**Kick-off: remote demolition manipulator**

Our crews strip out damaged buildings and furnaces where nobody should stand. Hired machines are rarely free when a job comes in, so we will build our own: a cabless, radio-controlled demolition machine on tracks, with a hydraulic arm and a grab. We need 20 a year for our depots, and our own fitters will repair them on site.

**Work**
- Hold 350 kg in the hanging grab, 2.8 m from the turning centre, to the front and to both sides.
- Work square to a face up to 0.5 m either side of the machine's centreline, without moving the tracks.
- Carry the same load, drawn in, across a level floor.
- Run for 3 hours at full engine power. Most sites have no mains supply.
- Travel at 2 km/h or more, and climb a 30% loading ramp empty.

**Limits**
- 3,200 kg ready to work with its grab.
- 2.4 m wide when packed for the truck.

**Must fit**
- Our tools have an S40 face: two 40 mm shafts, 300 mm apart and 200 mm wide. They take oil through ISO 16028 size 6.3 couplings.
- Electrics are 12 V, like our vehicles.

**Safety and surroundings**
- The operator stands up to 80 m away, often without a direct view.
- One electrical fault must not defeat the stop, and a burst hose must not drop the load or tip the machine.
- Expect dust, rain, sharp rubble and falling debris.

**Money and making**
Aim for a build cost of 130,000 euros each, with at most 30,000 euros of special tooling in all. Our works can machine, weld, saw, cut and form metal. Regular suppliers cast, forge, heat-treat, plate, mould plastics and rubber, and assemble electronics. Hydraulic and driveline units can come from any catalogue.

The designer's answer:

## What 350 kg does at full stretch

I size the arm to hang its load 3.17 m from the slew axis, past the 2.8 m asked. I allow 100 kg for the grab, 120 for wrist, rotator and hitch, 110 for the stick, 200 for neck, boom and head, and 200 for the column. The whole machine is estimated at 2,930 kg.

The last track roller stands 0.51 m ahead of the tracks' middle. About it, load and arm overturn with some 2,150 kg m, and the other 2,200 kg, centred about 0.15 m behind the middle, resist with 1,450. On its tracks alone the machine tips.

## Standing firm, reaching sideways, drawing in

| Question | Chosen | Rejected, and why |
|---|---|---|
| Stability | Four spider legs | Tail weight: at 2.8 m and a factor of 1.5 it needs about 0.8 t in place of 0.5 t of legs. That uses up the 3.2 t limit, and it does little sideways |
| Work beside the centreline | Parallelogram boom, ±45° | A single swing joint turns the tool away from the face |
| Drawing the load in | Folding column, 48° to 110° | Fixed post at 48°: see below |
| Energy | 18.7 kW diesel | Battery: 56 kWh for 3 hours, heavier and dearer than engine and fuel |
| Leg swing | By hand, five pinned positions | Four more cylinders and valve sections, for a setting made once per stand |

With the legs out, the front feet stand 1.6 m ahead. Resistance is then more than three times the overturning moment. To each side the rear feet stand almost 1.6 m out and the front feet further, and the same holds there.

Folding the column moves the shoulder back 1.09 m. For travel with a load the column stands at 108°, and I estimate the centre of mass 260 mm ahead of the tracks' middle. That leaves 3,280 kg × 0.25 m = 820 kg m in hand. A fixed post with the same boom and stick angles puts 880 kg another 1.05 m out, which is 924 kg m, and the machine tips.

The 860 mm boom shifts the tool 860 × sin 45° = 608 mm to either side. Its tie rod keeps the head parallel to the neck.

## Does every axis have the torque?

Cylinders run at 190 bar. "Has" is the value at the shortest lever, except for leg lift, which is taken at its working stance.

| Axis | Worst case | Needs, kN m | Has, kN m |
|---|---|---|---|
| Column, two 80 mm cylinders | full stretch | 25 | 54 |
| Shoulder, 100 mm | boom level | 18.4 | 25.5 |
| Offset, 80 mm | boom upright, 45° aside | 4.7 | 9.5 |
| Elbow, 100 mm | stick level | 8.2 | 13.4 |
| Wrist, 90 mm | loaded grab held level | 4.2 | 4.9 |
| Tilt, 50 mm | 40° | 2.2 | 3.0 |
| Slew | 5° out of level | 2.0 | 4.5 |
| Leg lift, 90 mm | load over one front foot | 17.7 | 19.2 |
| Knee, 63 mm | same | 7.5 | 14 |
| Each track | 30% ramp, empty | 0.8 | 2.0 |

The leg case assumes that all four feet bear, which puts up to 15 kN on the nearest one, and a leg reach of 850 mm. The 8% left is too little for what keeps the machine upright: the leg cylinders need a 100 mm bore, for 19.2 × (100/90)² = 23.7 kN m, and their pins and lugs a new check. The hip must make room for barrels as thick as the shoulder's, 115 mm: its cheeks stand 108 mm apart, and the lowered thigh would touch them too. 
A friction grip should hold twice its load. With jaw cylinders of 50 mm bore the pair would hold 4.5 kN at a friction of 0.3, against the load's 3.4. Their bore is therefore 63 mm: each jaw closes with 4.4 kN m / 0.37 m = 11.9 kN, and the pair holds 7.1 kN. As at the knee, the grab's frames stand 80 mm apart for barrels of 73 mm, and the backs of the open jaws end clear of them. At 59 kN the cylinders' 30 mm pins, drilled for grease, see 46 MPa in double shear, and their holes in the frames 66 MPa.

## Boxes that bend and twist

The boom is a closed box, 140 × 180 mm, with 10 mm flanges and 8 mm webs. Beyond the doublers it carries 15 kN m on 285 cm³, or 53 MPa. Offset by 45° it also takes 6.9 kN m of twist: 6.9 kN m / (2 × 19,700 mm² × 8 mm) = 22 MPa. The load then hangs 0.6 m to one side of the column and twists that too, so its back plate runs from the foot boss to behind the shoulder and closes it into a box.

With sides of 10 mm, a front of 12 and a back of 8, I estimate up to 330 MPa in the column's plates at the worst cylinder stall, close to S355's yield. At 15, 20 and 12 mm the box has at least 1.46 times the section modulus. That leaves 330 / 1.46 = 226 MPa, against the 345 / 1.5 = 230 MPa that I allow in 20 mm plate. A margin of 2% on an estimate doesn't show that the column holds: its stresses at stall, with welds and cut-outs, must be worked out before release, and then tested. The foot boss lies flush with the thicker sides, so it is welded from inside before the back goes on.

The lower leg slides in the shin and is pinned at one of four reaches. At the longest, 15 kN × cos 54° × 0.41 m gives 3.6 kN m on the 27.5 cm³ left beside the stop screws' slots, or 131 MPa. A collar keeps the shin's mouth from spreading.

The shoulder cylinder pushes with 149 kN. Its 40 mm pin, drilled for grease, sees 63 MPa in double shear.

## Gripping the tool's two shafts

An open hook takes one shaft. The other swings up into a seat, where two 8° wedges lock it. One M12 screw draws them by a bar with 29 kN. As a simple beam the bar sees 29 kN × 117 mm / 4 over 14 × 25² / 6 mm³, or 580 MPa. S355 would yield, so the bar is wear steel. A safety pin fits only when the wedges are home.

## Twenty a year: plate instead of patterns

Castings would suit the neck, head and wrist, but their patterns would eat the tooling money. Cut plate needs none, and site fitters can weld it.

| Pieces | Material | Process and what it asks |
|---|---|---|
| Chassis, track frames, turret, arm, grab frame | S355 | laser-cut, bent, welded; closing plates go on last where the torch must reach inside |
| Thighs, shins, sliding legs | S355 hollow section | sawn; plate cheeks on thighs and shins, milled slots in the sliding legs |
| Jaw sides, teeth, sprockets, wedges, draw bar | wear steel 450 HB | flat profiles cut from plate |
| Pins | 42CrMo4 | turned, induction-hardened, ground, zinc plated |
| Bushes | phosphor bronze | turned; the flange is the thrust washer |
| Slew pinion | 16MnCr5 | turned, hobbed, broached, case-hardened |
| Hood, tanks, cowl and cabinet above their S355 floors | S235 | cut, bent, welded; weld nuts in thin sheet |
| Stick manifolds | C45 | sawn bar, drilled, tapped |
| Heat shield | stainless 304 | cut and bent |
| Control board | FR4 | assembled circuit board |

Welding moves plate, so the slew seat's ring recess and drive pilot are milled afterwards in one set-up. That holds the gear centres.

## Bought units

All 17 cylinders, belts, rollers, travel drives, slewing ring, rotator gearbox, engine, pump and valve banks are bought. The 30 cm³ pump gives 90 l/min at 3,000 rpm. At 190 bar the engine can drive at most 59 l/min, so a power limiter slows combined heavy movements.

## Oil and signals through a turning joint

With every valve in the chassis, the arm's eight sections would need 16 hoses through the slew axis. I put a valve bank in the turret instead, so the rotary union passes only pressure, return and load signal. Eight slip-ring ways carry supply, CAN and the stop channels.

The pressure line is DN19, at 5.3 m/s. Arm hoses run outside, where fitters reach them, and are mostly wrapped against rubble. Steel pipes below shielded manifolds cover part of the stick.

Every arm and leg cylinder has its holding valve on the barrel, and the jaw cylinders have built-in check valves. The stop button and radio work two channels. Either one cuts valve supply and engine. Cameras on turret and hood replace the direct view.

## Building it and getting back in

1. Weld and machine the chassis; bolt on the track units; pin on the legs.
2. Fit the slewing ring, then its drive from below, the turret, and the union from above.
3. Hang the arm from column to grab, each link with its cylinder.
4. Fit engine, tanks, rear valves and hood, then the turret's boxes, hoses and wiring.

The slew drive drops out through the belly hatch with its pinion. The union lifts through a 166 mm hole in the turret plate. Neither job removes the turret. The radiator stays on its bulkhead when the hood comes off, though the oil cooler's hoses and the hood's wiring must be parted.

## Check against the brief

| Target | Verdict |
|---|---|
| 350 kg at 2.8 m | Reach met, 3.17 m. Load missed: leg lift has only 8% in hand at 850 mm leg reach, and less at 970. To be tested with the larger leg cylinders, as is the jaws' grip, by calculation 2.1 times the load |
| 0.5 m to either side | Met, 0.61 m |
| Load carried on tracks | To be tested, on level floor only |
| 3 hours | To be tested: 19.4 l above the outlet, filled to the brim, gives 3.2 h at 0.27 kg/kWh |
| 2 km/h | Met, 2.5 km/h; both motors take 74 l/min |
| 30% ramp | Pull met, 27 kN against 11; stability to be tested |
| 3,200 kg | To be weighed; estimate 2,930 kg |
| 2.4 m packed | Met, about 2.1 m over the rear feet with the legs raised, swung in and slid to their shortest reach, 610 mm; at 970 mm it would be about 2.4 m |
| S40 tools, couplings, 12 V | Met: the hitch takes 40 mm shafts 300 mm apart and 200 mm wide, the couplings are ISO 16028 size 6.3, and all electrics run on 12 V |
| 80 m control | Receiver rated for 100 m; to be tested among steelwork, as is the cameras' video link |
| Stop fault, burst hose | Provided for; to be tested |
| Dust, rain, debris | To be tested |
| 130,000 euros, tooling limit | Not costed; served by cut plate, hand-swung legs and catalogue units. Suppliers' prices, shop hours and tooling must be added up before release |

Weak spots, of which I accept only the first:
- The legs do not fold within the tracks' 1.32 m, because guard and hood are in their way.
- If one foot hangs free, the foot nearest the load can carry more than its cylinder can push. The operator must set all four. Unless all four feet bear, the control must stop the arm at a reach that is still to be worked out, as are the sensors for feet and reach. The model below still lacks this and the larger leg cylinders, and can't be released without both.

design.py (build123d, millimetres) builds the pieces and their assembly, and ends with product, the parts list, where each made piece names the folder of its shop programs. Its other words: bodies: what moves as one, the first standing still; joins: how the copies of a body hold; joints: a tree, each at 0 in the pose drawn; stops: copies that meet at the end of a range; loops: pins that close a linkage; couples: gears, screws, belts and cables; cables: drawn only; order: each copy with the way it comes from, and how far; show: about six seconds of the product at work; yearly: how many are made in a year; spec: the ratings, loads, sizes and flows of such a product; drives: what moves each axis; tools: tool points with their payload; harnesses: wires and cables with their ends, holds and runs, cut to length. Part 1 of 6:

FILE: design.py
"""ROIN R-300: a radio-controlled demolition manipulator on two tracks and four legs, with a folding column, an offset boom and a two-jaw grab."""
import functools
import math
from collections import namedtuple

from build123d import *

# Each link has its own frame: x along it, y to the machine's left, z up. The machine faces -Y.

FORE, AFT, LEFT, RIGHT, UP, DOWN = (1, 0, 0), (-1, 0, 0), (0, 1, 0), (0, -1, 0), (0, 0, 1), (0, 0, -1)
SIDES = (1, -1)

# ---- Pose, degrees
SLEW, COLUMN_RISE, BOOM_RISE, BOOM_OFFSET, STICK_RISE = -29, 58, 20, 40, 2
TOOL_RISE, TOOL_TILT, TOOL_TURN, JAW_SHUT = 22, 2, 22, 15
KNEE_FOLD = 80

# ---- Pins, bushes and screws
PIN_XS, PIN_S, PIN_M, PIN_L, PIN_XL = 20, 30, 40, 50, 70
PIN_PLAY, PIN_HEAD, PIN_TAIL, CLIP_TAIL, END_PLAY = 0.1, 6, 4, 10, 0.5
KEEPERS = {PIN_XS: 6, PIN_S: 6, PIN_M: 8, PIN_L: 8, PIN_XL: 8}  # the screw through a pin's flange
BUSH_WALL, BUSH_FLANGE, BUSH_RIM, BUSH_TIGHT = 4, 2.5, 10, 0.09
GREASE_THREAD, GREASE_TAPPED, GREASE_WAY, GREASE_OUTLET, GREASE_DEEP = 10, 9, 9, 4, 90  # M10 x 1
BOSS_WALL = {PIN_S: 12.5, PIN_M: 15, PIN_L: 15}
BOSS_PLAY = 0.4  # round a boss in its cut hole
CIRCLIPS = {PIN_M: (1.75, 6, 4.4, 2.5, 5, 37.5, 5, 1.85),  # DIN 471: thickness, lug, back, plier hole, lug width, groove, gap, groove width
            PIN_XL: (2.5, 8.1, 6.6, 3, 7, 67, 7, 2.65)}
HEXAGONS = {8: (13, 5.3), 10: (16, 6.4), 12: (18, 7.5), 16: (24, 10)}  # ISO 4017: across flats, head height
WELD_NUTS, NUT_HOLE, NUT_PILOT = {5: (10, 4), 6: (11, 5)}, {5: 7, 6: 8}, 0.7  # DIN 929: across flats and height; the hole for its pilot
CLEAR = {3: 3.4, 4: 4.5, 5: 5.5, 6: 6.6, 8: 9, 10: 11, 12: 13.5, 16: 17.5}
EDGE_BREAK = 0.3  # on cut edges that a hand meets
HAND_HOLE, KEY_HOLE, CHEEK_HOLE, TANK_DRAIN_HOLE, COOLANT_DRAIN_HOLE, COLUMN_DRAIN_HOLE = 124, 16, 22, 60, 70, 16  # holes that stay open

BLACK, OLIVE, YELLOW = "#17181a paint", "#33362a paint", "#e0a420 plastic"
S355, S235, WEAR, FOAM = "structural steel S355", "mild steel S235", "wear steel 450 HB", "foam"

# ---- Hydraulic cylinders, 190 bar; their stroke ends are the stops of the axes. The rear pin or the trunnion is the origin, and the rod points along x
Ram = namedtuple("Ram", "bore rod tube stroke closed back front pin base_eye rod_eye valve")  # valve: 1 above the barrel, -1 below
LEG_RAM = Ram(90, 45, 100, 220, 628, 42, 410, PIN_M, 106, 78, 1)
KNEE_RAM = Ram(63, 35, 73, 165, 310, 30, 278, PIN_S, 78, 58, 1)
COLUMN_RAM = Ram(80, 45, 95, 385, 685, 45, 530, PIN_M, 50, 50, -1)
SHOULDER_RAM = Ram(100, 56, 115, 412, 630, 55, 572, PIN_M, 108, 88, -1)
OFFSET_RAM = Ram(80, 40, 92, 285, 457, 42, 412, PIN_M, 102, 44, 1)
ELBOW_RAM = Ram(100, 45, 115, 345, 125, -540, 45, PIN_M, 134, 98, 1)
WRIST_RAM = Ram(90, 45, 102, 353, 823, 48, 670, PIN_M, 98, 48, 1)
TILT_RAM = Ram(50, 28, 60, 200, 115, -245, 35, PIN_S, 90, 44, 1)
JAW_RAM = Ram(63, 35, 73, 97, 246, 30, 198, PIN_S, 78, 134, 0)
TRUNNION_DEEP, VALVE_LONG, VALVE_WIDE, VALVE_HIGH, NIPPLE = {PIN_S: 16, PIN_M: 26}, 80, 56, 34, 24

# ---- Chassis; x = 0 lies midway between sprocket and idler
DECK_TOP, DECK_T, UNDER_Z, UNDER_T = 550, 16, 412, 16
DECK_END, DECK_HALF, TONGUE_HALF, WAIST_END = 950, 340, 222, 620
WEB_T, WEB_HIGH = 8, DECK_TOP - DECK_T - UNDER_Z - UNDER_T
DECK_MID = UNDER_Z + UNDER_T + WEB_HIGH / 2
KEEL_HALF, KEEL_Z, KEEL_T, KEEL_END = 170, 265, 6, 930
KEEL_HOSE_HOLE, KEEL_HOSE_D = (-600, 340), 50
END_WINDOW_Y = (25, 120)  # a hose window on each side of the middle post in each end of the chassis
BELLY_X, BELLY_HALF = 185, 100  # the hatch under the slew drive
SWING_X, SWING_Y, LOBE_R, STOP_D, SIDE_END, SIDE_WINDOW_X = 770, 300, 160, 20, 600, 535
SWING_RANGE = {1: (20, 105), -1: (30, 115)}  # front and rear legs, from straight ahead or astern; for travel they lie in against the guard and the hood
LOCK_R, SWING_LOCK_D, LOCK_HOLES, SECTOR_BACK = 130, 20, (-10, 10, 35, 55, 75), 8  # the holes lie at these angles in a sector of the swing arm
PIPE_D, PIPE_WALL, PIPE_X, PIPE_CLAMPS_X, PIPE_OUT, PIPE_NIPPLE, CLAMP_SCREWS_Z = 12, 1.5, (-310, 420), (-250, 345), 14, 50, (-13, 13)  # the load signal's pipe along the right side
CORNERS = [(end, side) for end in SIDES for side in SIDES]
SLEW_X, RING_BOLT_R, RING_BOLTS, PINION_X = 320, 208, 12, -108
SLEW_DRIVE_D, SLEW_DRIVE_EARS, UNION_D, UNION_EARS, UNION_LONG, UNION_HEAD = 105, 78, 96, 66, 215, (96, 64, 60)
SLIP_RING_D, SLIP_RING_LONG = 64, 36  # under the union
CROSS_X, CROSS_WIDE, CROSS_HIGH, CROSS_WALL = 380, 120, 80, 6
CROSS_Z, FLANGE_T, PAD_T = KEEL_Z - CROSS_HIGH / 2, 12, 25
FLANGE_BOLTS = [(x, z) for x in (-88, 88) for z in (-18, 18)]
COVER_SCREWS = [(y, z) for y in (-115, 115) for z in (300, 385)]
BEARER_Y, BEARER_T, BEARER_TOP, PACK_BOLTS_X = 200, 25, 600, (-1470, -1180, -790)
GUARD_FRONT, GUARD_BACK, GUARD_HALF, GUARD_LOW, GUARD_TOP, GUARD_T, APRON_T = 1232, 1085, 335, 452, 647, 8, 8
FACE_SCREWS = [(y, z) for y in (-290, 0, 290) for z in (505, 615)] + [(-230, 475), (230, 475)]
GUARD_EAR, GUARD_EAR_R, GUARD_EAR_T = (1140, 500), 38, 6
FRONT_BANK_X, BANK_SECTION, BANK_END, BANK_FEET, BANK_HIGH = 1130, 40, 45, 40, 95
ARM_SIDE, ARM_HIGH, ARM_FLANGE_T, ARM_EYE_X, ARM_EYE_R = 108, WEB_HIGH - 2, 20, -12, 74
ARM_FIXTURE = [(50, 70), (80, -20)]  # these hold the arm while it is bored

# ---- Track units; y = 0 is the belt's middle
GAUGE, TRACK_WIDE, WHEEL_X, WHEEL_Z, WHEEL_R = 1090, 230, 731, 210, 132  # a new belt, 80 links of 48, lies taut on these centres
CARCASS, TREAD, TRACK_LINKS, GUIDE_HIGH, GUIDE_Y, CORDS, POCKET = 24, 16, 80, 20, (22, 42), 13, 30  # the cords lie so deep in the carcass
TREAD_SWEEP = 44  # each tread bar slants back so far from the belt's middle to its edge
TREAD_BAR, GUIDE_HORN = ((-18, -8), (-12, TREAD), (12, TREAD), (18, -8)), ((-12, 3), (-6, -GUIDE_HIGH), (6, -GUIDE_HIGH), (12, 3))
ROLLER_R, ROLLERS, ROLLER_PITCH = 55, 5, 255
ROLLER_Z = TREAD + CARCASS + ROLLER_R
ROLLERS_X = [(k - (ROLLERS - 1) / 2) * ROLLER_PITCH for k in range(ROLLERS)]
ROLLER_SPOTS = [(x, ROLLER_Z + rocker) for x, rocker in zip(ROLLERS_X, (4, 1, 0, 1, 4))]  # a slight rocker eases turning
BEAM_HALF, BEAM_T, BEAM_LOW, BEAM_TOP, BEAM_REAR, BEAM_FRONT = 86, 6, 165, 300, -572, 776
SKIRT_T, SKIRT_IN, SKID_X = 8, 72, 230
CROSS_HALF = GAUGE / 2 - BEAM_HALF - PAD_T - FLANGE_T
SPROCKET_TEETH, SPROCKET_T, SPROCKET_TIP, HUB_D, HUB_BOLT_R, HUB_BOLTS = 19, 20, 147, 130, 82, 8
YOKE_BACK, YOKE_HALF, YOKE_T, YOKE_BRIDGE_T, YOKE_HIGH, BULKHEAD_X, RAIL_T = 555, 60, 8, 15, 60, 190, 8
RECOIL, TAKE_UP = 50, 25  # the idler gives way so far, and the grease ram sends it so much further out as the belt lengthens
MOTOR_TAIL, GREASE_GUN_HOLE = 190, (214, WHEEL_Z, 30)  # the hole leads to the tensioner
TRACK_COVER_SCREWS = [(x, WHEEL_Z) for x in (90, 242)]

# ---- Legs
HIP_X, HIP_Z, ARM_END = 473, 9, 395  # from the swing axis, at the arm's middle height
HIP_RAM_BASE, HIP_CHEEK_T, HIP_BOSS = (-90, 135), 15, 102  # from the hip
THIGH, THIGH_WIDE, THIGH_HIGH, THIGH_WALL, THIGH_TUBE, THIGH_CAP_T = 737, 80, 100, 5, (-42, 595), 6
HORN, GANTRY_TOP, KNEE_RAM_BASE, KNEE_CHEEK_T, KNEE_BOSS = (713, 175), (787, 366), (1035, 90), 10, 74
SHIN_AXIS, SHIN_WIDE, SHIN_HIGH, SHIN_WALL, SHIN_TUBE, SHIN_CHEEK_T, COLLAR_T = 80, 60, 100, 4, (-20, 560), 6, 20
SHIN_LUG, SHIN_LOCK, LOCK_D = (330, 160), 500, 16
LOCK_HOLE_D = LOCK_D + 0.2
SLIDER_WIDE, SLIDER_HIGH, SLIDER_WALL, SLIDER_TUBE = 50, 90, 6, (-690, 24)
FOOT_REACHES = (610, 730, 850, 970)  # knee to ankle at the four holes of the sliding leg
SLIDE_STOP, SLIDE_STOP_D, STOP_SLOT = (310, 22), 8, 10  # a screw from each side runs in a closed slot of the sliding leg
ANKLE_HIGH, SOLE_T, EAR_T, EAR_R, ANKLE_SWING = 65, 10, 12, 28, 97.5
SWING_LOCK_GRIP, SWING_LOCK_DRAW, LOCK_DRAW = 140, 155, 75
LIFT_RANGE, KNEE_RANGE = (-20, 65), (63, 97)
LEGS = {"front left": (1, 1, 60, 970), "front right": (1, -1, 60, 850), "rear left": (-1, 1, 50, 850), "rear right": (-1, -1, 50, 850)}  # corner, swing, reach

RING_R, RACE_R, RING_HIGH, OUTER_RING_HIGH, TURRET_BOLT_R = 225, 189, 70, 53, 172
SEAT_T, PILOT_DEEP, PILOT_PLAY, GEAR_NIPPLE = 15, 3, 0.1, (0, -148)  # each ring sits in a recess that is milled after welding
FIXTURE_R, FIXTURE_SCREWS = 236, 6  # these hold each weldment while it is milled
SEAT_Z = DECK_TOP + SEAT_T - PILOT_DEEP
EAR_FLANGE_T, UNION_WAY = 10, 2 * UNION_EARS + 34  # the union and its screws lift out through this hole in the turret
SLEW_FLANGE_Z = DECK_TOP - DECK_T - EAR_FLANGE_T - SEAT_Z  # the drive hangs under the deck, and drops out with its pinion through the belly hatch
MODULE, RING_TEETH, PINION_TEETH, GEAR_LOW, PINION_WIDE, BACKLASH = 6, 50, 14, 24, 44, 0.4
SPLINES, PINION_BORE, SPLINE_D, SPLINE_WIDE = 8, 36, 42, 7  # ISO 14 spline 8 x 36 x 42
PINION_RECESS, PINION_WASHER_T = (46, 12), 4
# ---- Turret; z = 0 is the top of its base plate
TURRET_T = 25
TURRET_Z = SEAT_Z + RING_HIGH - PILOT_DEEP + TURRET_T
COLUMN_FOOT, COLUMN_RAM_BASE, COLUMN_RAM_Y, LUG_T = (-182, 140), (176, 158), 138, 15
WING_Z, WING_T, WING_RIBS_X = 52, 8, (-335, -115)
COWL_Y, CABINET_Y, BOX_HALF, BOX_REAR, BOX_HIGH, BOX_T, CABINET_FRONT, COWL_FRONT = 385, -335, 108, -378, 525, 3, -70, 198
BOX_Z, DOOR_T, JAMB_T = WING_Z + WING_T, 2, 6
COWL_EDGE = [(COWL_FRONT, 0), (COWL_FRONT, 165), (60, 375), (-125, BOX_HIGH), (BOX_REAR, BOX_HIGH), (BOX_REAR, 0)]
CABINET_EDGE = [(CABINET_FRONT, 0), (CABINET_FRONT, BOX_HIGH), (BOX_REAR, BOX_HIGH), (BOX_REAR, 0)]
COWL_SCREWS = [(-355, 22), (-90, 22), (175, 22), (150, 195), (-130, 500), (-355, 500)]
COWL_FOOT_SCREWS = [(side * 80, 22) for side in SIDES]
CABINET_SCREWS = [(x, z) for x in (-363, -85) for z in (22, 261, 500)]
SEAL_WIDE, SEAL_T, LAND_T, AERIAL_X, AERIAL_STUD, AERIAL_SOCKET = 6, 3, 2, -104, 12, 38
LAMP_X, LAMP_AHEAD, CAMERA_X, ROOF_FEET, SOCKET_HOLE, ARM_BANK_X = -207, 42, -310, 42, 25, -90  # lamp and camera each have their socket between their two screws
CAMERA_EYE, REAR_CAMERA_EYE = 198, 118  # the turret's cameras look over the lamps
GASKET_T, GASKET_SEAT, CABINET_DRAIN, DRAIN_THREAD, DRAIN_PITCH = 3, 2, (-225, -30), 12, 1.5
FLOOR_SCREWS = [(x, side * 78) for x in WING_RIBS_X for side in SIDES]
TURRET_CABLE, GROMMET_HOLE, TURRET_BOARD = (-335, 90), 32, (-224, 250)
RECEIVER_AT, RECEIVER_EARS = (-224, 420), 68
COWL_HATCH = (-335, 45, -130, 185)

# ---- Column
COLUMN, COLUMN_HALF, COLUMN_DEEP, COLUMN_T, SIDE_T, SKIN_T = 1075, 85, 85, 15, 10, 8
FOOT_BOSS, COLUMN_EYE, COLUMN_EYE_BOSS, SHOULDER_RAM_BASE = 170, (895, 18), 224, (180, -162)
COLUMN_RANGE, SET_SCREW_Y, COLUMN_FRONT, SHOULDER_LUG_FOOT = (48, 110), 99, (100, 820), (50, 380)
COLUMN_SPINE, FRONT_T, BACK_T, FRONT_Z, BACK_Z = (300, 880), 20, 12, 10 - COLUMN_DEEP, COLUMN_DEEP  # the back is straight between these; the lower faces of both plates
BACK_LAP, BACK_TOP, BACK_TOP_FALL = 5, 170, 7  # the back laps the foot boss, and runs on behind the shoulder at this angle
# ---- Offset boom: neck, boom, tie rod and head form a parallelogram
NECK_X, BOOM_DROP, NECK_BOSS, NECK_EYE, FORK_BACK, FORK_R, FORK_T = 190, 90, 134, (130, -285), 95, 100, 20
BOOM, BOOM_WIDE, BOOM_HIGH, BOOM_BOSS, TIE_Y, TIE_D = 860, 140, 180, 188, 190, 40
DOUBLER_T, DOUBLER_LONG, BOOM_BEVEL, BOOM_LIP = 15, 200, 6, 8  # inside each flange at each boss; the weld bevel round a boss; the flanges' overhang
OFFSET_EYE, OFFSET_Z, OFFSET_LUG_T, TIE_BOSS = (600, 130), 45, 10, 84
ELBOW, ELBOW_TRUNNION, TRUNNION_COLLAR, HEAD_T = (238, 52), (-30, 224), 20, 20
SHOULDER_RANGE, OFFSET_RANGE, ELBOW_RANGE = (-82, 2), (-45, 45), (-100, 13)
# ---- Stick and wrist linkage
STICK_HALF, STICK_BOSS, STICK_HORN, WRIST_RAM_BASE, LINK_PIVOT, WRIST = 60, 130, (-108, 175), (130, 180), (1040, 0), (1250, 20)
STICK_DEEP, STICK_SLIM = (-78, 108), (-62, 66)  # underside and top, at x = 330 and at the link's pivot
SIDE_LINK, LINK_T, COUPLER, KNUCKLE_BOSS, WRIST_LEVER, WRIST_RANGE = 295, 20, 220, 40, 200, (-18, 120)
HORN_KEEPER, STICK_EYE = 45, (920, 0)  # the horn pin's keeper points clear of the head; a cross tube to sling from
SHIELD_X, SHIELD_Z, SHIELD_OUT, MANIFOLD_X, MANIFOLD = (210, 640), -15, 68, 330, (170, 40, 50)
STICK_PIPES_Z, PIPE_HANGER_X, PIPE_UNION_X = [SHIELD_Z - 135 + 20 * k for k in range(4)], 530, (535, 580)
MANIFOLD_WAYS, MANIFOLD_SCREWS = (-42, -14, 14, 42), (-72, 72)

# ---- Wrist; the tool hangs along -z
TOOL_X, WRIST_FLOOR, TILT_Z, TILT_TRUNNION, TILT_EYE, TILT_RANGE = 100, -65, -140, (168, 40), (150, -37), (-40, 40)
WRIST_BRIDGE_X, WRIST_BRIDGE_TOP = 75, 16  # between the stick's nose and the coupler's sweep
CRADLE_TOP, CRADLE_T, CRADLE_RING, OUTER_RIB_X, ROTATOR_R, ROTATOR_HIGH, ROTATOR_FACE = -52, 20, 57, 82, 105, 65, 88
CRADLE_BOLTS = [(x, y) for x in (-56, 56) for y in (-66, 66)]
WORM_Y, WORM_Z, WORM_RATIO, WORM_END, HITCH_BOLT_R, HITCH_BOLTS = -108, -38, 47, 110, 57, 8
# ---- Quick hitch with an S40 face (40 mm shafts, 300 apart, 200 wide) and grab; z = 0 is the rotator's face
HITCH_PINS, HITCH_WIDE, HITCH_PIN_Z, HITCH_T, HITCH_LOW, SEAT_PLAY, GRAB_TOP, GRAB_T = 300, 200, -68, 20, -108, 0.2, -125, 12
WEDGE_ANGLE, WEDGE_HEEL, WEDGE_TIP, KEY_X, KEY_Z, KEY_PLAY = 8, 14, 168, (28, 94), -72, 0.4  # the locking wedge
WEDGE_TRAVEL, WEDGE_RESERVE = 42, 12  # from where it is tight: back to free the shaft, and on for tolerance and wear
DRAW_BAR_X, DRAW_BAR_T, NOSE_PLATE_X, DRAW_Z, DRAW_SCREW, DRAW_PITCH = 125, 25, 173, -34, 12, 1.75  # the screw that draws it
COLLAR_PIN, COLLAR_PLAY, SAFETY_PIN, SAFETY_PIN_D, SAFETY_PIN_DRAW = 3, 0.25, (6, -46), 12, 215
HITCH_BELLY, HITCH_HOSE_WINDOW, HITCH_HOSES_X = -120, (-90, -86, -38, -44), (-55, -73)
JAW_PIVOT, JAW_RAM_BASE, JAW_EYE, GRAB_FRAME_Y, JAW_RANGE = (50, -345), (160, -182), (135, -115), 40, (-14, 36)
TOOTH_T, TOOTH_TIP, LIP_WIDE, LIP_T = 40, (178, -325), 90, 20
DIVIDER_Z, DIVIDER_SCREWS, COUPLINGS, COUPLING_D = -215, (-42, 42), (-16, 16), 24  # heights from the flow divider's middle

# ---- Power pack
HOOD_REAR, HOOD_HEEL, HOOD_BROW, HOOD_CORNER, HOOD_FRONT = -1605, -1517, -850, -730, -530
HOOD_HALF, NOSE_HALF, ROOF_Z, NOSE_Z, CHINE_Z, SHELF_Z, HOOD_LOW = 394, 298, 1220, 1135, 790, 690, 656
HOOD_T, SHELF_T, TROUGH_T, TROUGH_HALF = 3, 8, 4, 245
HOOD_SCREWS = [(x, 672) for x in (-1480, -1130, -780)]
DOOR_SCREWS = [(x, z) for x in (-1560, -1165) for z in (1180, 985)] + [(-1165, 800), (-1500, 715), (-790, 1160)]
HATCH, HATCH_SCREWS = (-903, 715, -738, 965), [(x, z) for x in (-886, -755) for z in (733, 947)]
HATCH_NUT = HATCH_SCREWS[1]  # on the door itself
VENTS_X, VENT_Z, VENT_SLOTS, VENT_PITCH = (-1331, -1068), (975, 1110), 10, 15
CAP_X, CAP_LOW, CAP_TOP, CAP_SCREWS = (-1590, -925), 1255, 1360, [(x, 1275) for x in (-1555, -1440, -1350, -1140, -960)]
COOLER_X, COOLER_CORE, COOLER_EARS, EXHAUST, REAR_CAMERA = -1270, 165, 185, (-1010, 140), (-1015, -30)
STOP_AT, STOP_SCREWS = (148, 750), [(end * 48, side * 48) for end, side in CORNERS]  # along the right corner panel
PANEL_HOLE, BEZEL_T = 22.3, 3  # 22 mm panel hole, IEC 60947-5-1
KEY_SWITCH_AT, HORN_AT = (-245, 1030), (-850, 1150)  # in the hood's front, and inside its right jamb
# inside the hood
FLYWHEEL_X, CRANK_Z, MOUNT_HIGH, ENGINE_FEET = -985, 800, 50, [(x, side * 172) for x in (-1410, -1090) for side in SIDES]
RADIATOR_Z, RADIATOR_SCREWS, BULKHEAD_T = 985, [(side * 235, 985 + end * 130) for end, side in CORNERS], 6
FAN_X, FAN_DEEP, FAN_D, COOLANT_PORTS = -1490, 22, 310, [(side * 175, RADIATOR_Z + side * 150) for side in SIDES]
HEADER_TANK, HEADER_SCREWS, HEADER_VENT = (HOOD_HEEL, 200, 1148, -1410, 380, 1210), [(295, 1166), (360, 1166)], (328, 1198)
COOLANT_FILLER, HEADER_OUTLET, COOLANT_DRAIN = (-1470, 305), (-1428, 214, HEADER_TANK[2]), (-1560, -235, RADIATOR_Z - 180)
BELT_HATCH, BELT_HATCH_SCREWS = (-1503, -128, -1385, 128), [(x, side * y) for x, y in ((-1495, 141), (-1369, 120)) for side in SIDES]
SILENCER_Z, HEAT_SHIELD_Z, HEAT_SHIELD_X = 1045, 1122, (-1340, -1145)
TANK_Y, TANK_HALF, TANK_T = 305, 72, 4
OIL_TANK, FUEL_TANK = (-1130, 345, 440), (-1305, 170, 440)  # middle, half length, height: 43 and 21 l
FILLER_X, FILTER_X, FILTER_EARS, FILTER_HOLE, EXHAUST_HOLE = -110, 110, 48, 67, 60
NECK_D, NECK_HIGH, NECK_HOLE = 48, 205, 56
NECK_TOP = SHELF_Z + SHELF_T + OIL_TANK[2] + NECK_HIGH
PUMP_INLET, SUCTION_Y, SUCTION_PROUD = (155, 60, 0), 185, 6  # the suction line runs along the tank's side, from a socket that is sunk into it
COCK_LONG, COCK_DIP, ELBOW_LONG, ELBOW_DIP = 120, 15, 100, 28  # its two ends point down, so that the hose hangs in a bow
BATTERY_X, BATTERY, RELAY_BOX_X, RELAY_BOX_HIGH, REAR_BANK_X = -945, (238, 129, 203), -725, 110, -680
SHELF_FRONT, HOSE_DROP_X = -628, -572

# ---- Control board
BOARD, BOARD_T, STANDOFF = (170, 110), 1.6, 10
BOARD_SCREWS = [(u, v) for u in (-79, 0, 79) for v in (-49, 49)]
BOARD_SOCKETS = {"J1": (-54, -36), "J2": (-24, 36), "J3": (-18, -36), "J4": (52, 36), "J5": (24, -36), "J6": (-60, 36), "J7": (52, -36)}

# ---- Hoses
SMALL_HOSE, HOSE, LEG_FEED, PRESSURE_HOSE, RETURN_HOSE, SUCTION_HOSE, WRAP_T = 12, 16, 25, 28, 36, 52, 2  # outside diameters of DN6, 10, 16, 19, 25 and 38
LEG_EYE, EYE_OUT, COLUMN_BRACKET_X, COLUMN_BRACKET_OUT = (660, 25), 32, 700, 48
GUARD_EYE, GUARD_EYE_RISE = (210, 618), 20  # inside the guard; keeps a front leg's lift hoses out of the turret's sweep
BANJO_D, BANJO_HIGH = 18, 20  # the end of a DN6 hose on an M12 x 1.5 banjo bolt

# ---- Wiring
BRIDGE_HIGH, SOCKET_OUT, RING_LUG_T = 14, 10, 3


# ======================================================================== Shapes that many pieces share
PIECES, MAKERS = {}, {}
ON_BASE = (Align.CENTER, Align.CENTER, Align.MIN)


def listed(name, entry):
    """Enters a piece in the parts list."""
    def enter(maker):
        PIECES[name], MAKERS[name] = entry, functools.cache(maker)
        return MAKERS[name]
    return enter


def made(name, material=S355, finish=BLACK, **more):
    return listed(name, {"folder": name.lower().replace(" ", "_"), "material": material, "finish": finish, **more})


def bought(name, sold_as, grams=None, finish="zinc steel", material="steel", **more):
    return listed(name, {"bought": sold_as, "finish": finish, **({"grams": grams, "material": material} if grams else {}), **more})


def threads(d, spots, way, depth, male=False, pitch=None):
    """Metric threads that start at the spots and run along way."""
    pitch = pitch or {3: 0.5, 4: 0.7, 5: 0.8, 6: 1, 8: 1.25, 10: 1.5, 12: 1.75, 16: 2}[d]
    return [{"male": male, "d": d, "pitch": pitch, "from": list(p), "to": list(Vector(p) + Vector(way) * depth)} for p in spots]


def polar(radius, angle, centre=(0, 0)):
    return centre[0] + radius * math.cos(math.radians(angle)), centre[1] + radius * math.sin(math.radians(angle))


def ring(radius, count, start=0, centre=(0, 0)):
    return [polar(radius, start + 360 * k / count, centre) for k in range(count)]


def holes(d, spots):
    return [(u, v, d) for u, v in spots]


def oblong(u0, v0, u1, v1, r=0):
    return [(u0 + r, v0 + r, r), (u1 - r, v0 + r, r), (u1 - r, v1 - r, r), (u0 + r, v1 - r, r)]


def both_sides(half):
    """An outline that is symmetric about its first axis, from its lower half."""
    return half + [(c[0], -c[1], *c[2:]) for c in reversed(half) if c[1]]


def outline(corners):
    """A face inside lines and arcs, anticlockwise: (u, v) is a corner, (u, v, r) an arc about that centre, hollow if r is negative."""
    circles = [(Vector(c[0], c[1]), c[2] if len(c) > 2 else 0) for c in corners]
    lines = []
    for (a, ra), (b, rb) in zip(circles, circles[1:] + circles[:1]):
        out = (b - a).normalized().rotate(Axis.Z, -math.degrees(math.acos((ra - rb) / (b - a).length)))
        lines.append((a + out * ra, b + out * rb))
    edges = []
    for (start, end), (onward, _) in zip(lines, lines[1:] + lines[:1]):
        edges.append(Edge.make_line(start, end))
        if (onward - end).length > 1e-6:
            edges.append(Edge.make_tangent_arc(end, end - start, onward))
    return Face(Wire(edges))


def plate(corners, thick, bores=(), windows=(), plane=Plane.XZ):
    """A flat blank, centred on the plane, with round holes (u, v, d) and windows."""
    with BuildPart() as blank:
        with BuildSketch(plane):
            add(outline(corners))
            for u, v, d in bores:
                with Locations((u, v)):
                    Circle(d / 2, mode=Mode.SUBTRACT)
            for window in windows:
                add(outline(window), mode=Mode.SUBTRACT)
        extrude(amount=thick / 2, both=True)
    return blank.part


def folded(points, thick, radius):
    """The section of a bent sheet: the points run along one face, and the metal lies on their left."""
    points = [Vector(p) for p in points]
    lefts = [(b - a).normalized().rotate(Axis.Z, 90) for a, b in zip(points, points[1:])]
    face, back = [], []
    for corner, before, after in zip(points[1:], lefts, lefts[1:]):
        reach = radius + thick if before.cross(after).Z > 0 else -radius
        centre = corner + (before + after) * (reach / (1 + before.dot(after)))
        face.append((centre.X, centre.Y, reach))
        back.insert(0, (centre.X, centre.Y, thick - reach))
    first, last, last_back, first_back = [(p.X, p.Y) for p in (points[0], points[-1], points[-1] + lefts[-1] * thick, points[0] + lefts[0] * thick)]
    return outline([first, *face, last, last_back, *back, first_back])


def edges_broken(blank, open_holes=(), roots=()):
    """Breaks outline, windows and open holes of a cut blank on both faces.
    Holes that screws, pins and bosses fill stay square, and so do the roots of corner welds, each given by a point on it."""
    def is_rim(edge):
        if edge.is_closed:
            return (d := round(2 * edge.radius, 2)) >= HAND_HOLE or d in open_holes
        return abs(edge.length - thick) > 0.001 and all(edge.distance_to(root) > EDGE_BREAK for root in roots)

    def is_square(edge):
        normals = [face.normal_at(edge @ 0.5) for face, edges in borders if edge in edges]
        return abs(normals[0].dot(normals[-1])) < 0.5

    *flats, broadest = blank.faces().filter_by(GeomType.PLANE).sort_by(SortBy.AREA)
    thick = min(broadest.distance_to(face) for face in flats if face.normal_at().dot(broadest.normal_at()) < -0.999)
    with BuildPart() as piece:
        add(blank)
        borders = [(face, set(face.edges())) for face in piece.faces()]
        chamfer(piece.edges().filter_by(is_rim).filter_by(is_square), EDGE_BREAK)
    return piece.part


def dressed(*open_holes, roots=()):
    """A cut piece that is too large to tumble: the laser cuts its blank, and its edges are broken by hand."""
    def dress(blank):
        @functools.wraps(blank)
        def piece():
            return edges_broken(blank(), open_holes, roots)
        piece.blank = blank
        return piece
    return dress


def rod(start, way, length, d):
    return Solid.make_cylinder(d / 2, length, Plane(start, z_dir=way))


def block(x0, y0, z0, x1, y1, z1, r=0, along=Axis.Z):
    solid = Solid.make_box(x1 - x0, y1 - y0, z1 - z0, Plane((x0, y0, z0)))
    return solid.fillet(r, solid.edges().filter_by(along)) if r else solid


def drillings(tapped):
    """The plain holes or studs of listed threads."""
    return [rod(t["from"], run := Vector(t["to"]) - Vector(t["from"]), run.length, t["d"]) for t in tapped]


def box_tube(wide, high, wall, start, end, bores=()):
    """EN 10219 hollow section along x; its sawn ends are deburred by hand, inside and out."""
    with BuildPart() as tube:
        with BuildSketch(Plane.YZ.offset(start)):
            RectangleRounded(wide, high, 2 * wall)
            RectangleRounded(wide - 2 * wall, high - 2 * wall, wall, mode=Mode.SUBTRACT)
        extrude(amount=end - start)
        chamfer(tube.faces().filter_by(Axis.X).edges(), EDGE_BREAK)
        if bores:
            add(bores, mode=Mode.SUBTRACT)
    return tube.part


def turned(profile):
    """A piece of revolution about z from (radius, z) corners."""
    with BuildPart() as piece:
        with BuildSketch(Plane.XZ):
            Polygon(*profile, align=None)
        revolve(axis=Axis.Z)
    return piece.part


def sleeve(bore, outside, length, edge=1):
    a, b, h = bore / 2, outside / 2, length / 2
    return turned([(a + edge, -h), (b - edge, -h), (b, edge - h), (b, h - edge), (b - edge, h), (a + edge, h), (a, h - edge), (a, edge - h)])


def boss_hole(d):
    return d + 2 * BOSS_WALL[d] + BOSS_PLAY


def boss(d, length):
    """A welded-in hub for two bushes on a pin of diameter d."""
    return sleeve(d + 2 * BUSH_WALL, d + 2 * BOSS_WALL[d], length)


def fork_gap(length):
    """Half the room between two lugs round a bushed boss."""
    return length / 2 + BUSH_FLANGE + END_PLAY


def bush(d):
    """A flanged bush; its flange is the thrust washer. Its bore is larger by what it loses in the press."""
    bore, seat, rim, deep = (d + BUSH_TIGHT) / 2, d / 2 + BUSH_WALL + BUSH_TIGHT / 2, d / 2 + BUSH_RIM, d
    return turned([(bore + 0.5, -deep), (seat - 0.7, -deep), (seat, 2 - deep), (seat, 0), (rim, 0), (rim, BUSH_FLANGE),
                   (bore + 1, BUSH_FLANGE), (bore, BUSH_FLANGE - 1), (bore, 0.5 - deep)])


def keeper_out(d):
    """From a pin's axis to its keeper screw."""
    return d / 2 + KEEPERS[d] + 1


def pin(d, span, tail=PIN_TAIL):
    """A pin through lugs that are span wide over all; a screw through its flange keeps it in and stops it turning."""
    r, flange, tip = (d - PIN_PLAY) / 2, keeper_out(d) + KEEPERS[d], -span - tail
    with BuildPart() as piece:
        add(turned([(0, tip), (r - 1.5, tip), (r, tip + 3), (r, 0), (flange, 0), (flange, PIN_HEAD - 1), (flange - 1, PIN_HEAD), (0, PIN_HEAD)]))
        add(rod((keeper_out(d), 0, 0), UP, PIN_HEAD, CLEAR[KEEPERS[d]]), mode=Mode.SUBTRACT)
    return piece.part


def grease_way(mouth, *outlets):
    """A tapped way along a pin's axis from its end at z = mouth, with a cross hole at each outlet."""
    way, r = math.copysign(1, outlets[-1] - mouth), GREASE_WAY / 2
    end = outlets[-1] + way * GREASE_OUTLET
    return [turned([(0, end + way * 0.3 * GREASE_WAY), (r, end), (r, mouth), (0, mouth)]), rod((0, 0, mouth), (0, 0, way), GREASE_TAPPED, GREASE_THREAD),
            *[rod((0, 0, z), LEFT, PIN_XL, GREASE_OUTLET) for z in outlets]]


def greased_pin(d, span, tail=PIN_TAIL, outlet=None):
    """The grease comes out between the two bushes, unless another depth under the flange is given."""
    with BuildPart() as piece:
        add(pin(d, span, tail))
        add(grease_way(PIN_HEAD, -(outlet or min(span / 2, GREASE_DEEP))), mode=Mode.SUBTRACT)
    return piece.part


def clipped_pin(d, span, grease_ways=()):
    """Its longer tail carries a circlip, which keeps it in even without its keeper screw."""
    *_, groove, _, wide = CIRCLIPS[d]
    with BuildPart() as piece:
        add(pin(d, span, CLIP_TAIL))
        if grease_ways:
            add(grease_ways, mode=Mode.SUBTRACT)
        with BuildSketch(Plane.XY.offset(-span - END_PLAY)):  # DIN 471 groove
            Circle(d / 2)
            Circle(groove / 2, mode=Mode.SUBTRACT)
        extrude(amount=-wide, mode=Mode.SUBTRACT)
    return piece.part


@bought("Grease nipple", "grease nipple DIN 71412 A M10 x 1", 6, threads=threads(GREASE_THREAD, [(0, 0, 0)], DOWN, 5.5, True, 1))
def make_grease_nipple():
    with BuildPart() as nipple:
        with BuildSketch():
            RegularPolygon(5.5, 6, major_radius=False)
        extrude(amount=3)
        add(turned([(0, -5.5), (GREASE_THREAD / 2, -5.5), (GREASE_THREAD / 2, 3), (2.4, 5.5), (3.25, 7.5), (2, 9.5), (0, 9.5)]))
    return nipple.part


def pin_bores(d, spots, keeper=0):
    """A pin's hole, and the thread of its keeper screw at that angle."""
    return holes(d, spots) + holes(KEEPERS[d], [polar(keeper_out(d), keeper, at) for at in spots])


def circlip(d):
    thick, lug, back, hole, wide, groove, gap, _ = CIRCLIPS[d]
    inner, across = groove / 2, (gap + wide) / 2
    down = math.sqrt((inner + lug - hole) ** 2 - across ** 2)
    with BuildPart() as clip:
        with BuildSketch():
            with Locations((0, 0.2 * back)):
                Circle(inner + 0.8 * back)
            Rectangle(gap + 2 * wide, inner + lug + 1, align=(Align.CENTER, Align.MAX))
            Circle(inner + lug + 0.2, mode=Mode.INTERSECT)
            Circle(inner, mode=Mode.SUBTRACT)
            Rectangle(gap, inner + 2 * lug, align=(Align.CENTER, Align.MAX), mode=Mode.SUBTRACT)
            with Locations((-across, -down), (across, -down)):
                Circle(hole / 2, mode=Mode.SUBTRACT)
        extrude(amount=thick)
    return clip.part


def hex_bolt(d, length):
    flats, high = HEXAGONS[d]
    with BuildPart() as bolt:
        with BuildSketch():
            RegularPolygon(flats / 2, 6, major_radius=False)
        extrude(amount=high)
        add(rod((0, 0, 0), DOWN, length, d))
    return bolt.part


def weld_nut(d):
    flats, high = WELD_NUTS[d]
    with BuildPart() as nut:
        with BuildSketch():
            RegularPolygon(flats / 2, 6, major_radius=False)
        extrude(amount=high)
        add(rod((0, 0, 0), DOWN, NUT_PILOT, NUT_HOLE[d]))
        Hole(d / 2)
    return nut.part


def socket_screw(d, length, head, high, edge, key):
    with BuildPart() as screw:
        Cylinder(head / 2, high, align=ON_BASE)
        chamfer(screw.edges().group_by(Axis.Z)[-1], edge)
        add(rod((0, 0, 0), DOWN, length, d))
        with BuildSketch(Plane.XY.offset(high)):
            RegularPolygon(key / 2, 6, major_radius=False)
        extrude(amount=-0.55 * high, mode=Mode.SUBTRACT)
    return screw.part


def cap_screw(d, length):
    return socket_screw(d, length, {3: 5.5, 4: 7, 5: 8.5, 6: 10, 8: 13, 10: 16, 12: 18, 16: 24}[d], d, d / 10, 0.8 * d)


def button_screw(d, length):
    return socket_screw(d, length, {4: 7.6, 5: 9.5, 6: 10.5, 8: 14}[d], 0.55 * d, 0.35 * d, 0.63 * d)


@bought("Bolt M8x20", "ISO4017 M8x20")
def make_bolt_m8x20():
    return hex_bolt(8, 20)


@bought("Bolt M10x16", "ISO4017 M10x16")
def make_bolt_m10x16():
    return hex_bolt(10, 16)


@bought("Bolt M12x25", "ISO4017 M12x25")
def make_bolt_m12x25():
    return hex_bolt(12, 25)


@bought("Bolt M12x30", "ISO4017 M12x30")
def make_bolt_m12x30():
    return hex_bolt(12, 30)


@bought("Bolt M16x30", "ISO4017 M16x30")
def make_bolt_m16x30():
    return hex_bolt(16, 30)


@bought("Bolt M16x35", "ISO4017 M16x35")
def make_bolt_m16x35():
    return hex_bolt(16, 35)


@bought("Bolt M16x80", "ISO4017 M16x80")
def make_bolt_m16x80():
    return hex_bolt(16, 80)


@made("Boss 30x74")
def make_boss_30x74():
    return boss(PIN_S, 74)


@made("Boss 30x102")
def make_boss_30x102():
    return boss(PIN_S, 102)


@made("Boss 40x40")
def make_boss_40x40():
    return boss(PIN_M, 40)


@made("Boss 40x84")
def make_boss_40x84():
    return boss(PIN_M, 84)


@made("Boss 40x130")
def make_boss_40x130():
    return boss(PIN_M, 130)


@made("Boss 50x130")
def make_boss_50x130():
    return boss(PIN_L, 130)


@made("Boss 50x134")
def make_boss_50x134():
    return boss(PIN_L, 134)


@made("Boss 50x170")
def make_boss_50x170():
    return boss(PIN_L, 170)


@made("Boss 50x188")
def make_boss_50x188():
    return boss(PIN_L, 188)


@made("Bush 30", "phosphor bronze", "bronze")
def make_bush_30():
    return bush(PIN_S)


@made("Bush 40", "phosphor bronze", "bronze")
def make_bush_40():
    return bush(PIN_M)


@made("Bush 50", "phosphor bronze", "bronze")
def make_bush_50():
    return bush(PIN_L)


@bought("Button screw M6x10", "ISO7380 M6x10")
def make_button_screw_m6x10():
    return button_screw(6, 10)


@bought("Button screw M6x12", "ISO7380 M6x12")
def make_button_screw_m6x12():
    return button_screw(6, 12)


@bought("Button screw M6x16", "ISO7380 M6x16")
def make_button_screw_m6x16():
    return button_screw(6, 16)


@bought("Button screw M8x12", "ISO7380 M8x12")
def make_button_screw_m8x12():
    return button_screw(8, 12)


@bought("Cap screw M3x6", "ISO4762 M3x6")
def make_cap_screw_m3x6():
    return cap_screw(3, 6)


@bought("Cap screw M5x10", "ISO4762 M5x10")
def make_cap_screw_m5x10():
    return cap_screw(5, 10)


@bought("Cap screw M5x12", "ISO4762 M5x12")
def make_cap_screw_m5x12():
    return cap_screw(5, 12)


@bought("Cap screw M6x12", "ISO4762 M6x12")
def make_cap_screw_m6x12():
    return cap_screw(6, 12)


@bought("Cap screw M6x16", "ISO4762 M6x16")
def make_cap_screw_m6x16():
    return cap_screw(6, 16)


@bought("Cap screw M6x35", "ISO4762 M6x35")
def make_cap_screw_m6x35():
    return cap_screw(6, 35)


@bought("Cap screw M8x16", "ISO4762 M8x16")
def make_cap_screw_m8x16():
    return cap_screw(8, 16)


@bought("Cap screw M8x20", "ISO4762 M8x20")
def make_cap_screw_m8x20():
    return cap_screw(8, 20)


@bought("Cap screw M8x25", "ISO4762 M8x25")
def make_cap_screw_m8x25():
    return cap_screw(8, 25)


@bought("Cap screw M8x50", "ISO4762 M8x50")
def make_cap_screw_m8x50():
    return cap_screw(8, 50)


@bought("Cap screw M10x25", "ISO4762 M10x25")
def make_cap_screw_m10x25():
    return cap_screw(10, 25)


@bought("Cap screw M10x35", "ISO4762 M10x35")
def make_cap_screw_m10x35():
    return cap_screw(10, 35)


@bought("Cap screw M10x40", "ISO4762 M10x40")
def make_cap_screw_m10x40():
    return cap_screw(10, 40)


@bought("Cap screw M12x30", "ISO4762 M12x30")
def make_cap_screw_m12x30():
    return cap_screw(12, 30)


@bought("Cap screw M12x35", "ISO4762 M12x35")
def make_cap_screw_m12x35():
    return cap_screw(12, 35)


@bought("Cap screw M16x40", "ISO4762 M16x40")
def make_cap_screw_m16x40():
    return cap_screw(16, 40)


@bought("Cap screw M16x50", "ISO4762 M16x50")
def make_cap_screw_m16x50():
    return cap_screw(16, 50)


@bought("Circlip 40", "shaft circlip DIN 471 40 x 1.75, groove 37.5 x 1.85", 6.4, "blackened spring steel", "spring steel", flexible=True)
def make_circlip_40():
    return circlip(PIN_M)


@bought("Circlip 70", "shaft circlip DIN 471 70 x 2.5, groove 67 x 2.65", 22, "blackened spring steel", "spring steel", flexible=True)
def make_circlip_70():
    return circlip(PIN_XL)


@made("Pin 30x72", "alloy steel 42CrMo4", "zinc steel")
def make_pin_30x72():
    return greased_pin(PIN_S, 72)


@made("Pin 30x76", "alloy steel 42CrMo4", "zinc steel")
def make_pin_30x76():
    return greased_pin(PIN_S, 76)


@made("Pin 30x100", "alloy steel 42CrMo4", "zinc steel")
def make_pin_30x100():
    return greased_pin(PIN_S, 100)


@made("Pin 30x110", "alloy steel 42CrMo4", "zinc steel")
def make_pin_30x110():
    return greased_pin(PIN_S, 110)


@made("Pin 30x138", "alloy steel 42CrMo4", "zinc steel")
def make_pin_30x138():
    return greased_pin(PIN_S, 138)


@made("Pin 30x166", "alloy steel 42CrMo4", "zinc steel")
def make_pin_30x166():
    return greased_pin(PIN_S, 166)


@made("Pin 40x66", "alloy steel 42CrMo4", "zinc steel")
def make_pin_40x66():
    return greased_pin(PIN_M, 66)


@made("Pin 40x82", "alloy steel 42CrMo4", "zinc steel")
def make_pin_40x82():
    return greased_pin(PIN_M, 82)


@made("Pin 40x100", "alloy steel 42CrMo4", "zinc steel")
def make_pin_40x100():
    return greased_pin(PIN_M, 100)


@made("Pin 40x120", "alloy steel 42CrMo4", "zinc steel")
def make_pin_40x120():
    return greased_pin(PIN_M, 120)


@made("Pin 40x138", "alloy steel 42CrMo4", "zinc steel")
def make_pin_40x138():
    return greased_pin(PIN_M, 138)


@made("Pin 40x140", "alloy steel 42CrMo4", "zinc steel")
def make_pin_40x140():
    return greased_pin(PIN_M, 140)


@made("Pin 40x166", "alloy steel 42CrMo4", "zinc steel")
def make_pin_40x166():
    return greased_pin(PIN_M, 166)


@made("Pin 40x234", "alloy steel 42CrMo4", "zinc steel")
def make_pin_40x234():
    """It hangs by its head; the nipple in its tail feeds the tie rod, which lies low in the fork."""
    return clipped_pin(PIN_M, FORK_SPAN, grease_way(-FORK_SPAN - CLIP_TAIL, FORK_T + fork_gap(TIE_BOSS) - FORK_SPAN))


@made("Pin 50x176", "alloy steel 42CrMo4", "zinc steel")
def make_pin_50x176():
    return greased_pin(PIN_L, 176)


@made("Pin 50x206", "alloy steel 42CrMo4", "zinc steel")
def make_pin_50x206():
    return greased_pin(PIN_L, 206)


@made("Pin 50x234", "alloy steel 42CrMo4", "zinc steel")
def make_pin_50x234():
    return greased_pin(PIN_L, 234)


@made("Plain pin 20x76", "alloy steel 42CrMo4", "zinc steel")
def make_plain_pin_20x76():
    return pin(PIN_XS, 76)


@made("Plain pin 40x120", "alloy steel 42CrMo4", "zinc steel")
def make_plain_pin_40x120():
    return pin(PIN_M, 120)


@made("Plain pin 40x224", "alloy steel 42CrMo4", "zinc steel")
def make_plain_pin_40x224():
    return pin(PIN_M, 224)


@made("Plain pin 70x138", "alloy steel 42CrMo4", "zinc steel")
def make_plain_pin_70x138():
    return clipped_pin(PIN_XL, 138)


@bought("Weld nut M5", "hexagon weld nut DIN 929 M5", 2, BLACK, S235, threads=threads(5, [(0, 0, -NUT_PILOT)], UP, WELD_NUTS[5][1] + NUT_PILOT))
def make_weld_nut_m5():
    return weld_nut(5)


@bought("Weld nut M6", "hexagon weld nut DIN 929 M6", 3, BLACK, S235, threads=threads(6, [(0, 0, -NUT_PILOT)], UP, WELD_NUTS[6][1] + NUT_PILOT))
def make_weld_nut_m6():
    return weld_nut(6)

# ======================================================================== Hydraulic cylinders
def ram_name(ram):
    mount = "trunnion" if ram.back < 0 else "eye ends"
    holder = "load-holding valve" if ram.valve else "built-in pilot check valve"
    return f"hydraulic cylinder {ram.bore}/{ram.rod} x {ram.stroke}, {mount}, bronze bushes for {ram.pin} mm pins, {holder}, 190 bar"


def ram_eye(ram, wide, toward, reach, nipple=False):
    """An eye that gets no grease through its pin has a nipple of its own."""
    with BuildPart() as eye:
        add(rod((0, -wide / 2, 0), LEFT, wide, 1.75 * ram.pin))
        add(rod((0, 0, 0), toward, reach, ram.rod))
        if nipple:
            add(rod((0, 0, 0), -Vector(toward), ram.pin + 4, GREASE_WAY))
            add(rod((0, 0, 0), -Vector(toward), ram.pin, GREASE_OUTLET), mode=Mode.SUBTRACT)
        add(rod((0, -wide / 2, 0), LEFT, wide, ram.pin), mode=Mode.SUBTRACT)
    return eye.part


def ram_barrel(ram, nipple=False):
    floor = ram.back + ram.bore / 5
    with BuildPart() as barrel:
        add(rod((ram.back, 0, 0), FORE, ram.front - ram.back, ram.tube))
        chamfer(barrel.edges().filter_by(GeomType.CIRCLE), 3)
        if ram.back < 0:  # trunnion collar with a socket on each side
            add(block(-30, -ram.base_eye / 2, -ram.tube / 2 - 6, 30, ram.base_eye / 2, ram.tube / 2 + 6, 14, Axis.X))
            add([rod((0, side * ram.base_eye / 2, 0), (0, -side, 0), TRUNNION_DEEP[ram.pin], ram.pin) for side in SIDES], mode=Mode.SUBTRACT)
        else:
            add(ram_eye(ram, ram.base_eye, FORE, ram.back + 1, nipple))
        add(rod((floor, 0, 0), FORE, ram.stroke + 0.4 * ram.bore, ram.bore), mode=Mode.SUBTRACT)
        add([rod((floor, 0, 0), FORE, ram.front - floor, ram.rod + 0.1), *drillings(ram_threads(ram))], mode=Mode.SUBTRACT)
    return barrel.part


def ram_rod(ram, nipple=False):
    """Eye, rod and piston; the eye is the origin."""
    reach = ram.closed - ram.back - ram.bore / 5
    with BuildPart() as piston:
        add(ram_eye(ram, ram.rod_eye, AFT, reach, nipple))
        add(rod((-reach, 0, 0), FORE, 0.4 * ram.bore, ram.bore - 0.1))
    return piston.part


def valve_rear(ram):
    return (-60 if ram.back < 0 else ram.front - 15) - VALVE_LONG


def ram_threads(ram, male=False):
    """The two oil ports, and the banjo bolts in them. A jaw cylinder has its rod-end port on the side, clear of the jaw's boss."""
    outs = [Vector(UP) * ram.valve] * 2 if ram.valve else [Vector(UP), Vector(LEFT)]
    places, deep = (ram.back + 30, valve_rear(ram) + VALVE_LONG - 15), (ram.tube - ram.bore) / 2 + (-0.5 if male else 2)
    return [port for x, out in zip(places, outs) for port in threads(12, [out * ram.tube / 2 + (x, 0, 0)], -out, deep, male, 1.5)]


def ram_ports(ram):
    """The mouths of the two hose nipples, which point to the rear."""
    return [(valve_rear(ram) - NIPPLE, side * 18, ram.valve * (ram.tube / 2 + 20)) for side in SIDES]


def ram_valve(ram):
    """The holding valve on the rod-end port, with its steel pipe to the base-end port."""
    rear, foot, level = valve_rear(ram), ram.back + 30, ram.valve * (ram.tube / 2 + 20)
    with BuildPart() as valve:
        with Locations((rear + VALVE_LONG / 2, 0, ram.valve * (ram.tube / 2 + VALVE_HIGH / 2 - 2))):
            Box(VALVE_LONG, VALVE_WIDE, VALVE_HIGH)
        add(rod((foot, 0, level), FORE, rear - foot, 14))
        add(rod((foot, 0, 0), (0, 0, ram.valve), abs(level) + 11, 22))
        add([rod(mouth, FORE, NIPPLE, 17) for mouth in ram_ports(ram)])
        add(rod((ram.back, 0, 0), FORE, ram.front - ram.back, ram.tube), mode=Mode.SUBTRACT)
        add(drillings(ram_threads(ram, male=True)))
    return valve.part


@bought("Column cylinder barrel", ram_name(COLUMN_RAM), 11000, OLIVE, threads=ram_threads(COLUMN_RAM))
def make_column_cylinder_barrel():
    return ram_barrel(COLUMN_RAM)


@bought("Column cylinder rod", ram_name(COLUMN_RAM), 9300, "chrome")
def make_column_cylinder_rod():
    return ram_rod(COLUMN_RAM, nipple=True)


@bought("Column cylinder valve", ram_name(COLUMN_RAM), 1800, threads=ram_threads(COLUMN_RAM, male=True))
def make_column_cylinder_valve():
    return ram_valve(COLUMN_RAM)


@bought("Elbow cylinder barrel", ram_name(ELBOW_RAM), 23700, OLIVE, threads=ram_threads(ELBOW_RAM))
def make_elbow_cylinder_barrel():
    return ram_barrel(ELBOW_RAM)


@bought("Elbow cylinder rod", ram_name(ELBOW_RAM), 11500, "chrome")
def make_elbow_cylinder_rod():
    return ram_rod(ELBOW_RAM, nipple=True)


@bought("Elbow cylinder valve", ram_name(ELBOW_RAM), 1800, threads=ram_threads(ELBOW_RAM, male=True))
def make_elbow_cylinder_valve():
    return ram_valve(ELBOW_RAM)


@bought("Jaw cylinder barrel", ram_name(JAW_RAM), 3000, OLIVE, threads=ram_threads(JAW_RAM))
def make_jaw_cylinder_barrel():
    return ram_barrel(JAW_RAM)


@bought("Jaw cylinder rod", ram_name(JAW_RAM), 3100, "chrome")
def make_jaw_cylinder_rod():
    return ram_rod(JAW_RAM)


@bought("Knee cylinder barrel", ram_name(KNEE_RAM), 3900, OLIVE, threads=ram_threads(KNEE_RAM))
def make_knee_cylinder_barrel():
    return ram_barrel(KNEE_RAM)


@bought("Knee cylinder rod", ram_name(KNEE_RAM), 2900, "chrome")
def make_knee_cylinder_rod():
    return ram_rod(KNEE_RAM)


@bought("Knee cylinder valve", ram_name(KNEE_RAM), 1500, threads=ram_threads(KNEE_RAM, male=True))
def make_knee_cylinder_valve():
    return ram_valve(KNEE_RAM)


@bought("Leg cylinder barrel", ram_name(LEG_RAM), 9700, OLIVE, threads=ram_threads(LEG_RAM))
def make_leg_cylinder_barrel():
    return ram_barrel(LEG_RAM)


@bought("Leg cylinder rod", ram_name(LEG_RAM), 8900, "chrome")
def make_leg_cylinder_rod():
    return ram_rod(LEG_RAM)


@bought("Leg cylinder valve", ram_name(LEG_RAM), 1600, threads=ram_threads(LEG_RAM, male=True))
def make_leg_cylinder_valve():
    return ram_valve(LEG_RAM)


@bought("Offset cylinder barrel", ram_name(OFFSET_RAM), 8600, OLIVE, threads=ram_threads(OFFSET_RAM))
def make_offset_cylinder_barrel():
    return ram_barrel(OFFSET_RAM, nipple=True)


@bought("Offset cylinder rod", ram_name(OFFSET_RAM), 5400, "chrome")
def make_offset_cylinder_rod():
    return ram_rod(OFFSET_RAM)


@bought("Offset cylinder valve", ram_name(OFFSET_RAM), 1600, threads=ram_threads(OFFSET_RAM, male=True))
def make_offset_cylinder_valve():
    return ram_valve(OFFSET_RAM)


@bought("Shoulder cylinder barrel", ram_name(SHOULDER_RAM), 15400, OLIVE, threads=ram_threads(SHOULDER_RAM))
def make_shoulder_cylinder_barrel():
    return ram_barrel(SHOULDER_RAM)


@bought("Shoulder cylinder rod", ram_name(SHOULDER_RAM), 13600, "chrome")
def make_shoulder_cylinder_rod():
    return ram_rod(SHOULDER_RAM)


@bought("Shoulder cylinder valve", ram_name(SHOULDER_RAM), 1800, threads=ram_threads(SHOULDER_RAM, male=True))
def make_shoulder_cylinder_valve():
    return ram_valve(SHOULDER_RAM)


@bought("Tilt cylinder barrel", ram_name(TILT_RAM), 3900, OLIVE, threads=ram_threads(TILT_RAM))
def make_tilt_cylinder_barrel():
    return ram_barrel(TILT_RAM)


@bought("Tilt cylinder rod", ram_name(TILT_RAM), 2200, "chrome")
def make_tilt_cylinder_rod():
    return ram_rod(TILT_RAM)


@bought("Tilt cylinder valve", ram_name(TILT_RAM), 1400, threads=ram_threads(TILT_RAM, male=True))
def make_tilt_cylinder_valve():
    return ram_valve(TILT_RAM)


@bought("Wrist cylinder barrel", ram_name(WRIST_RAM), 19700, OLIVE, threads=ram_threads(WRIST_RAM))
def make_wrist_cylinder_barrel():
    return ram_barrel(WRIST_RAM)


@bought("Wrist cylinder rod", ram_name(WRIST_RAM), 12200, "chrome")
def make_wrist_cylinder_rod():
    return ram_rod(WRIST_RAM)


@bought("Wrist cylinder valve", ram_name(WRIST_RAM), 1900, threads=ram_threads(WRIST_RAM, male=True))
def make_wrist_cylinder_valve():
    return ram_valve(WRIST_RAM)


# ======================================================================== Chassis
def swing_frame(end, side, angle):
    """A leg's swing axis at one corner, turned outward by the angle."""
    return Pos(end * SWING_X, side * SWING_Y, DECK_MID) * Rot(0, 0, side * (angle if end > 0 else 180 - angle))


def stop_spots(end, side):
    """Where the bars stand that a swing arm meets at the two ends of its range: the first with its side, the second with its sector."""
    touching = ((95, -(ARM_SIDE + STOP_D) / 2), (SECTOR_BACK - STOP_D / 2, 115))
    return [spot(swing_frame(end, side, angle), (x, end * side * y, 0))[:2] for angle, (x, y) in zip(SWING_RANGE[end], touching)]


def bank_feet(sections, x=0):
    """The four screws of a valve bank whose sections are stacked along y."""
    return [(x + end * BANK_FEET, side * (sections * BANK_SECTION / 2 + BANK_END + 12)) for end, side in CORNERS]


def deck_outline():
    return both_sides([(-DECK_END, -TONGUE_HALF), (-SWING_X - LOBE_R, -TONGUE_HALF), (-SWING_X, -SWING_Y, LOBE_R), (60 - WAIST_END, -DECK_HALF - 60, -60),
                       (WAIST_END - 60, -DECK_HALF - 60, -60), (SWING_X, -SWING_Y, LOBE_R), (SWING_X + LOBE_R, -TONGUE_HALF), (DECK_END, -TONGUE_HALF)])


SWING_SPOTS = [(end * SWING_X, side * SWING_Y) for end, side in CORNERS]


def stop_holes():
    return holes(STOP_D + BOSS_PLAY, [at for corner in CORNERS for at in stop_spots(*corner)])


def lock_spot(end, side):
    """Where the lock pin drops through the deck, both flanges of the swing arm and the under plate."""
    return spot(swing_frame(end, side, SWING_RANGE[end][0] + LOCK_HOLES[-1]), (LOCK_R, 0, 0))[:2]


def lock_holes():
    return holes(SWING_LOCK_D + 0.3, [lock_spot(*corner) for corner in CORNERS])


def slew_threads(x=0):
    """For the ring, the drive and the rotary union, through the seat and the deck."""
    return (holes(16, ring(RING_BOLT_R, RING_BOLTS, 15, (x, 0)) + [(x + PINION_X, side * SLEW_DRIVE_EARS) for side in SIDES])
            + holes(10, [(x, side * UNION_EARS) for side in SIDES]))
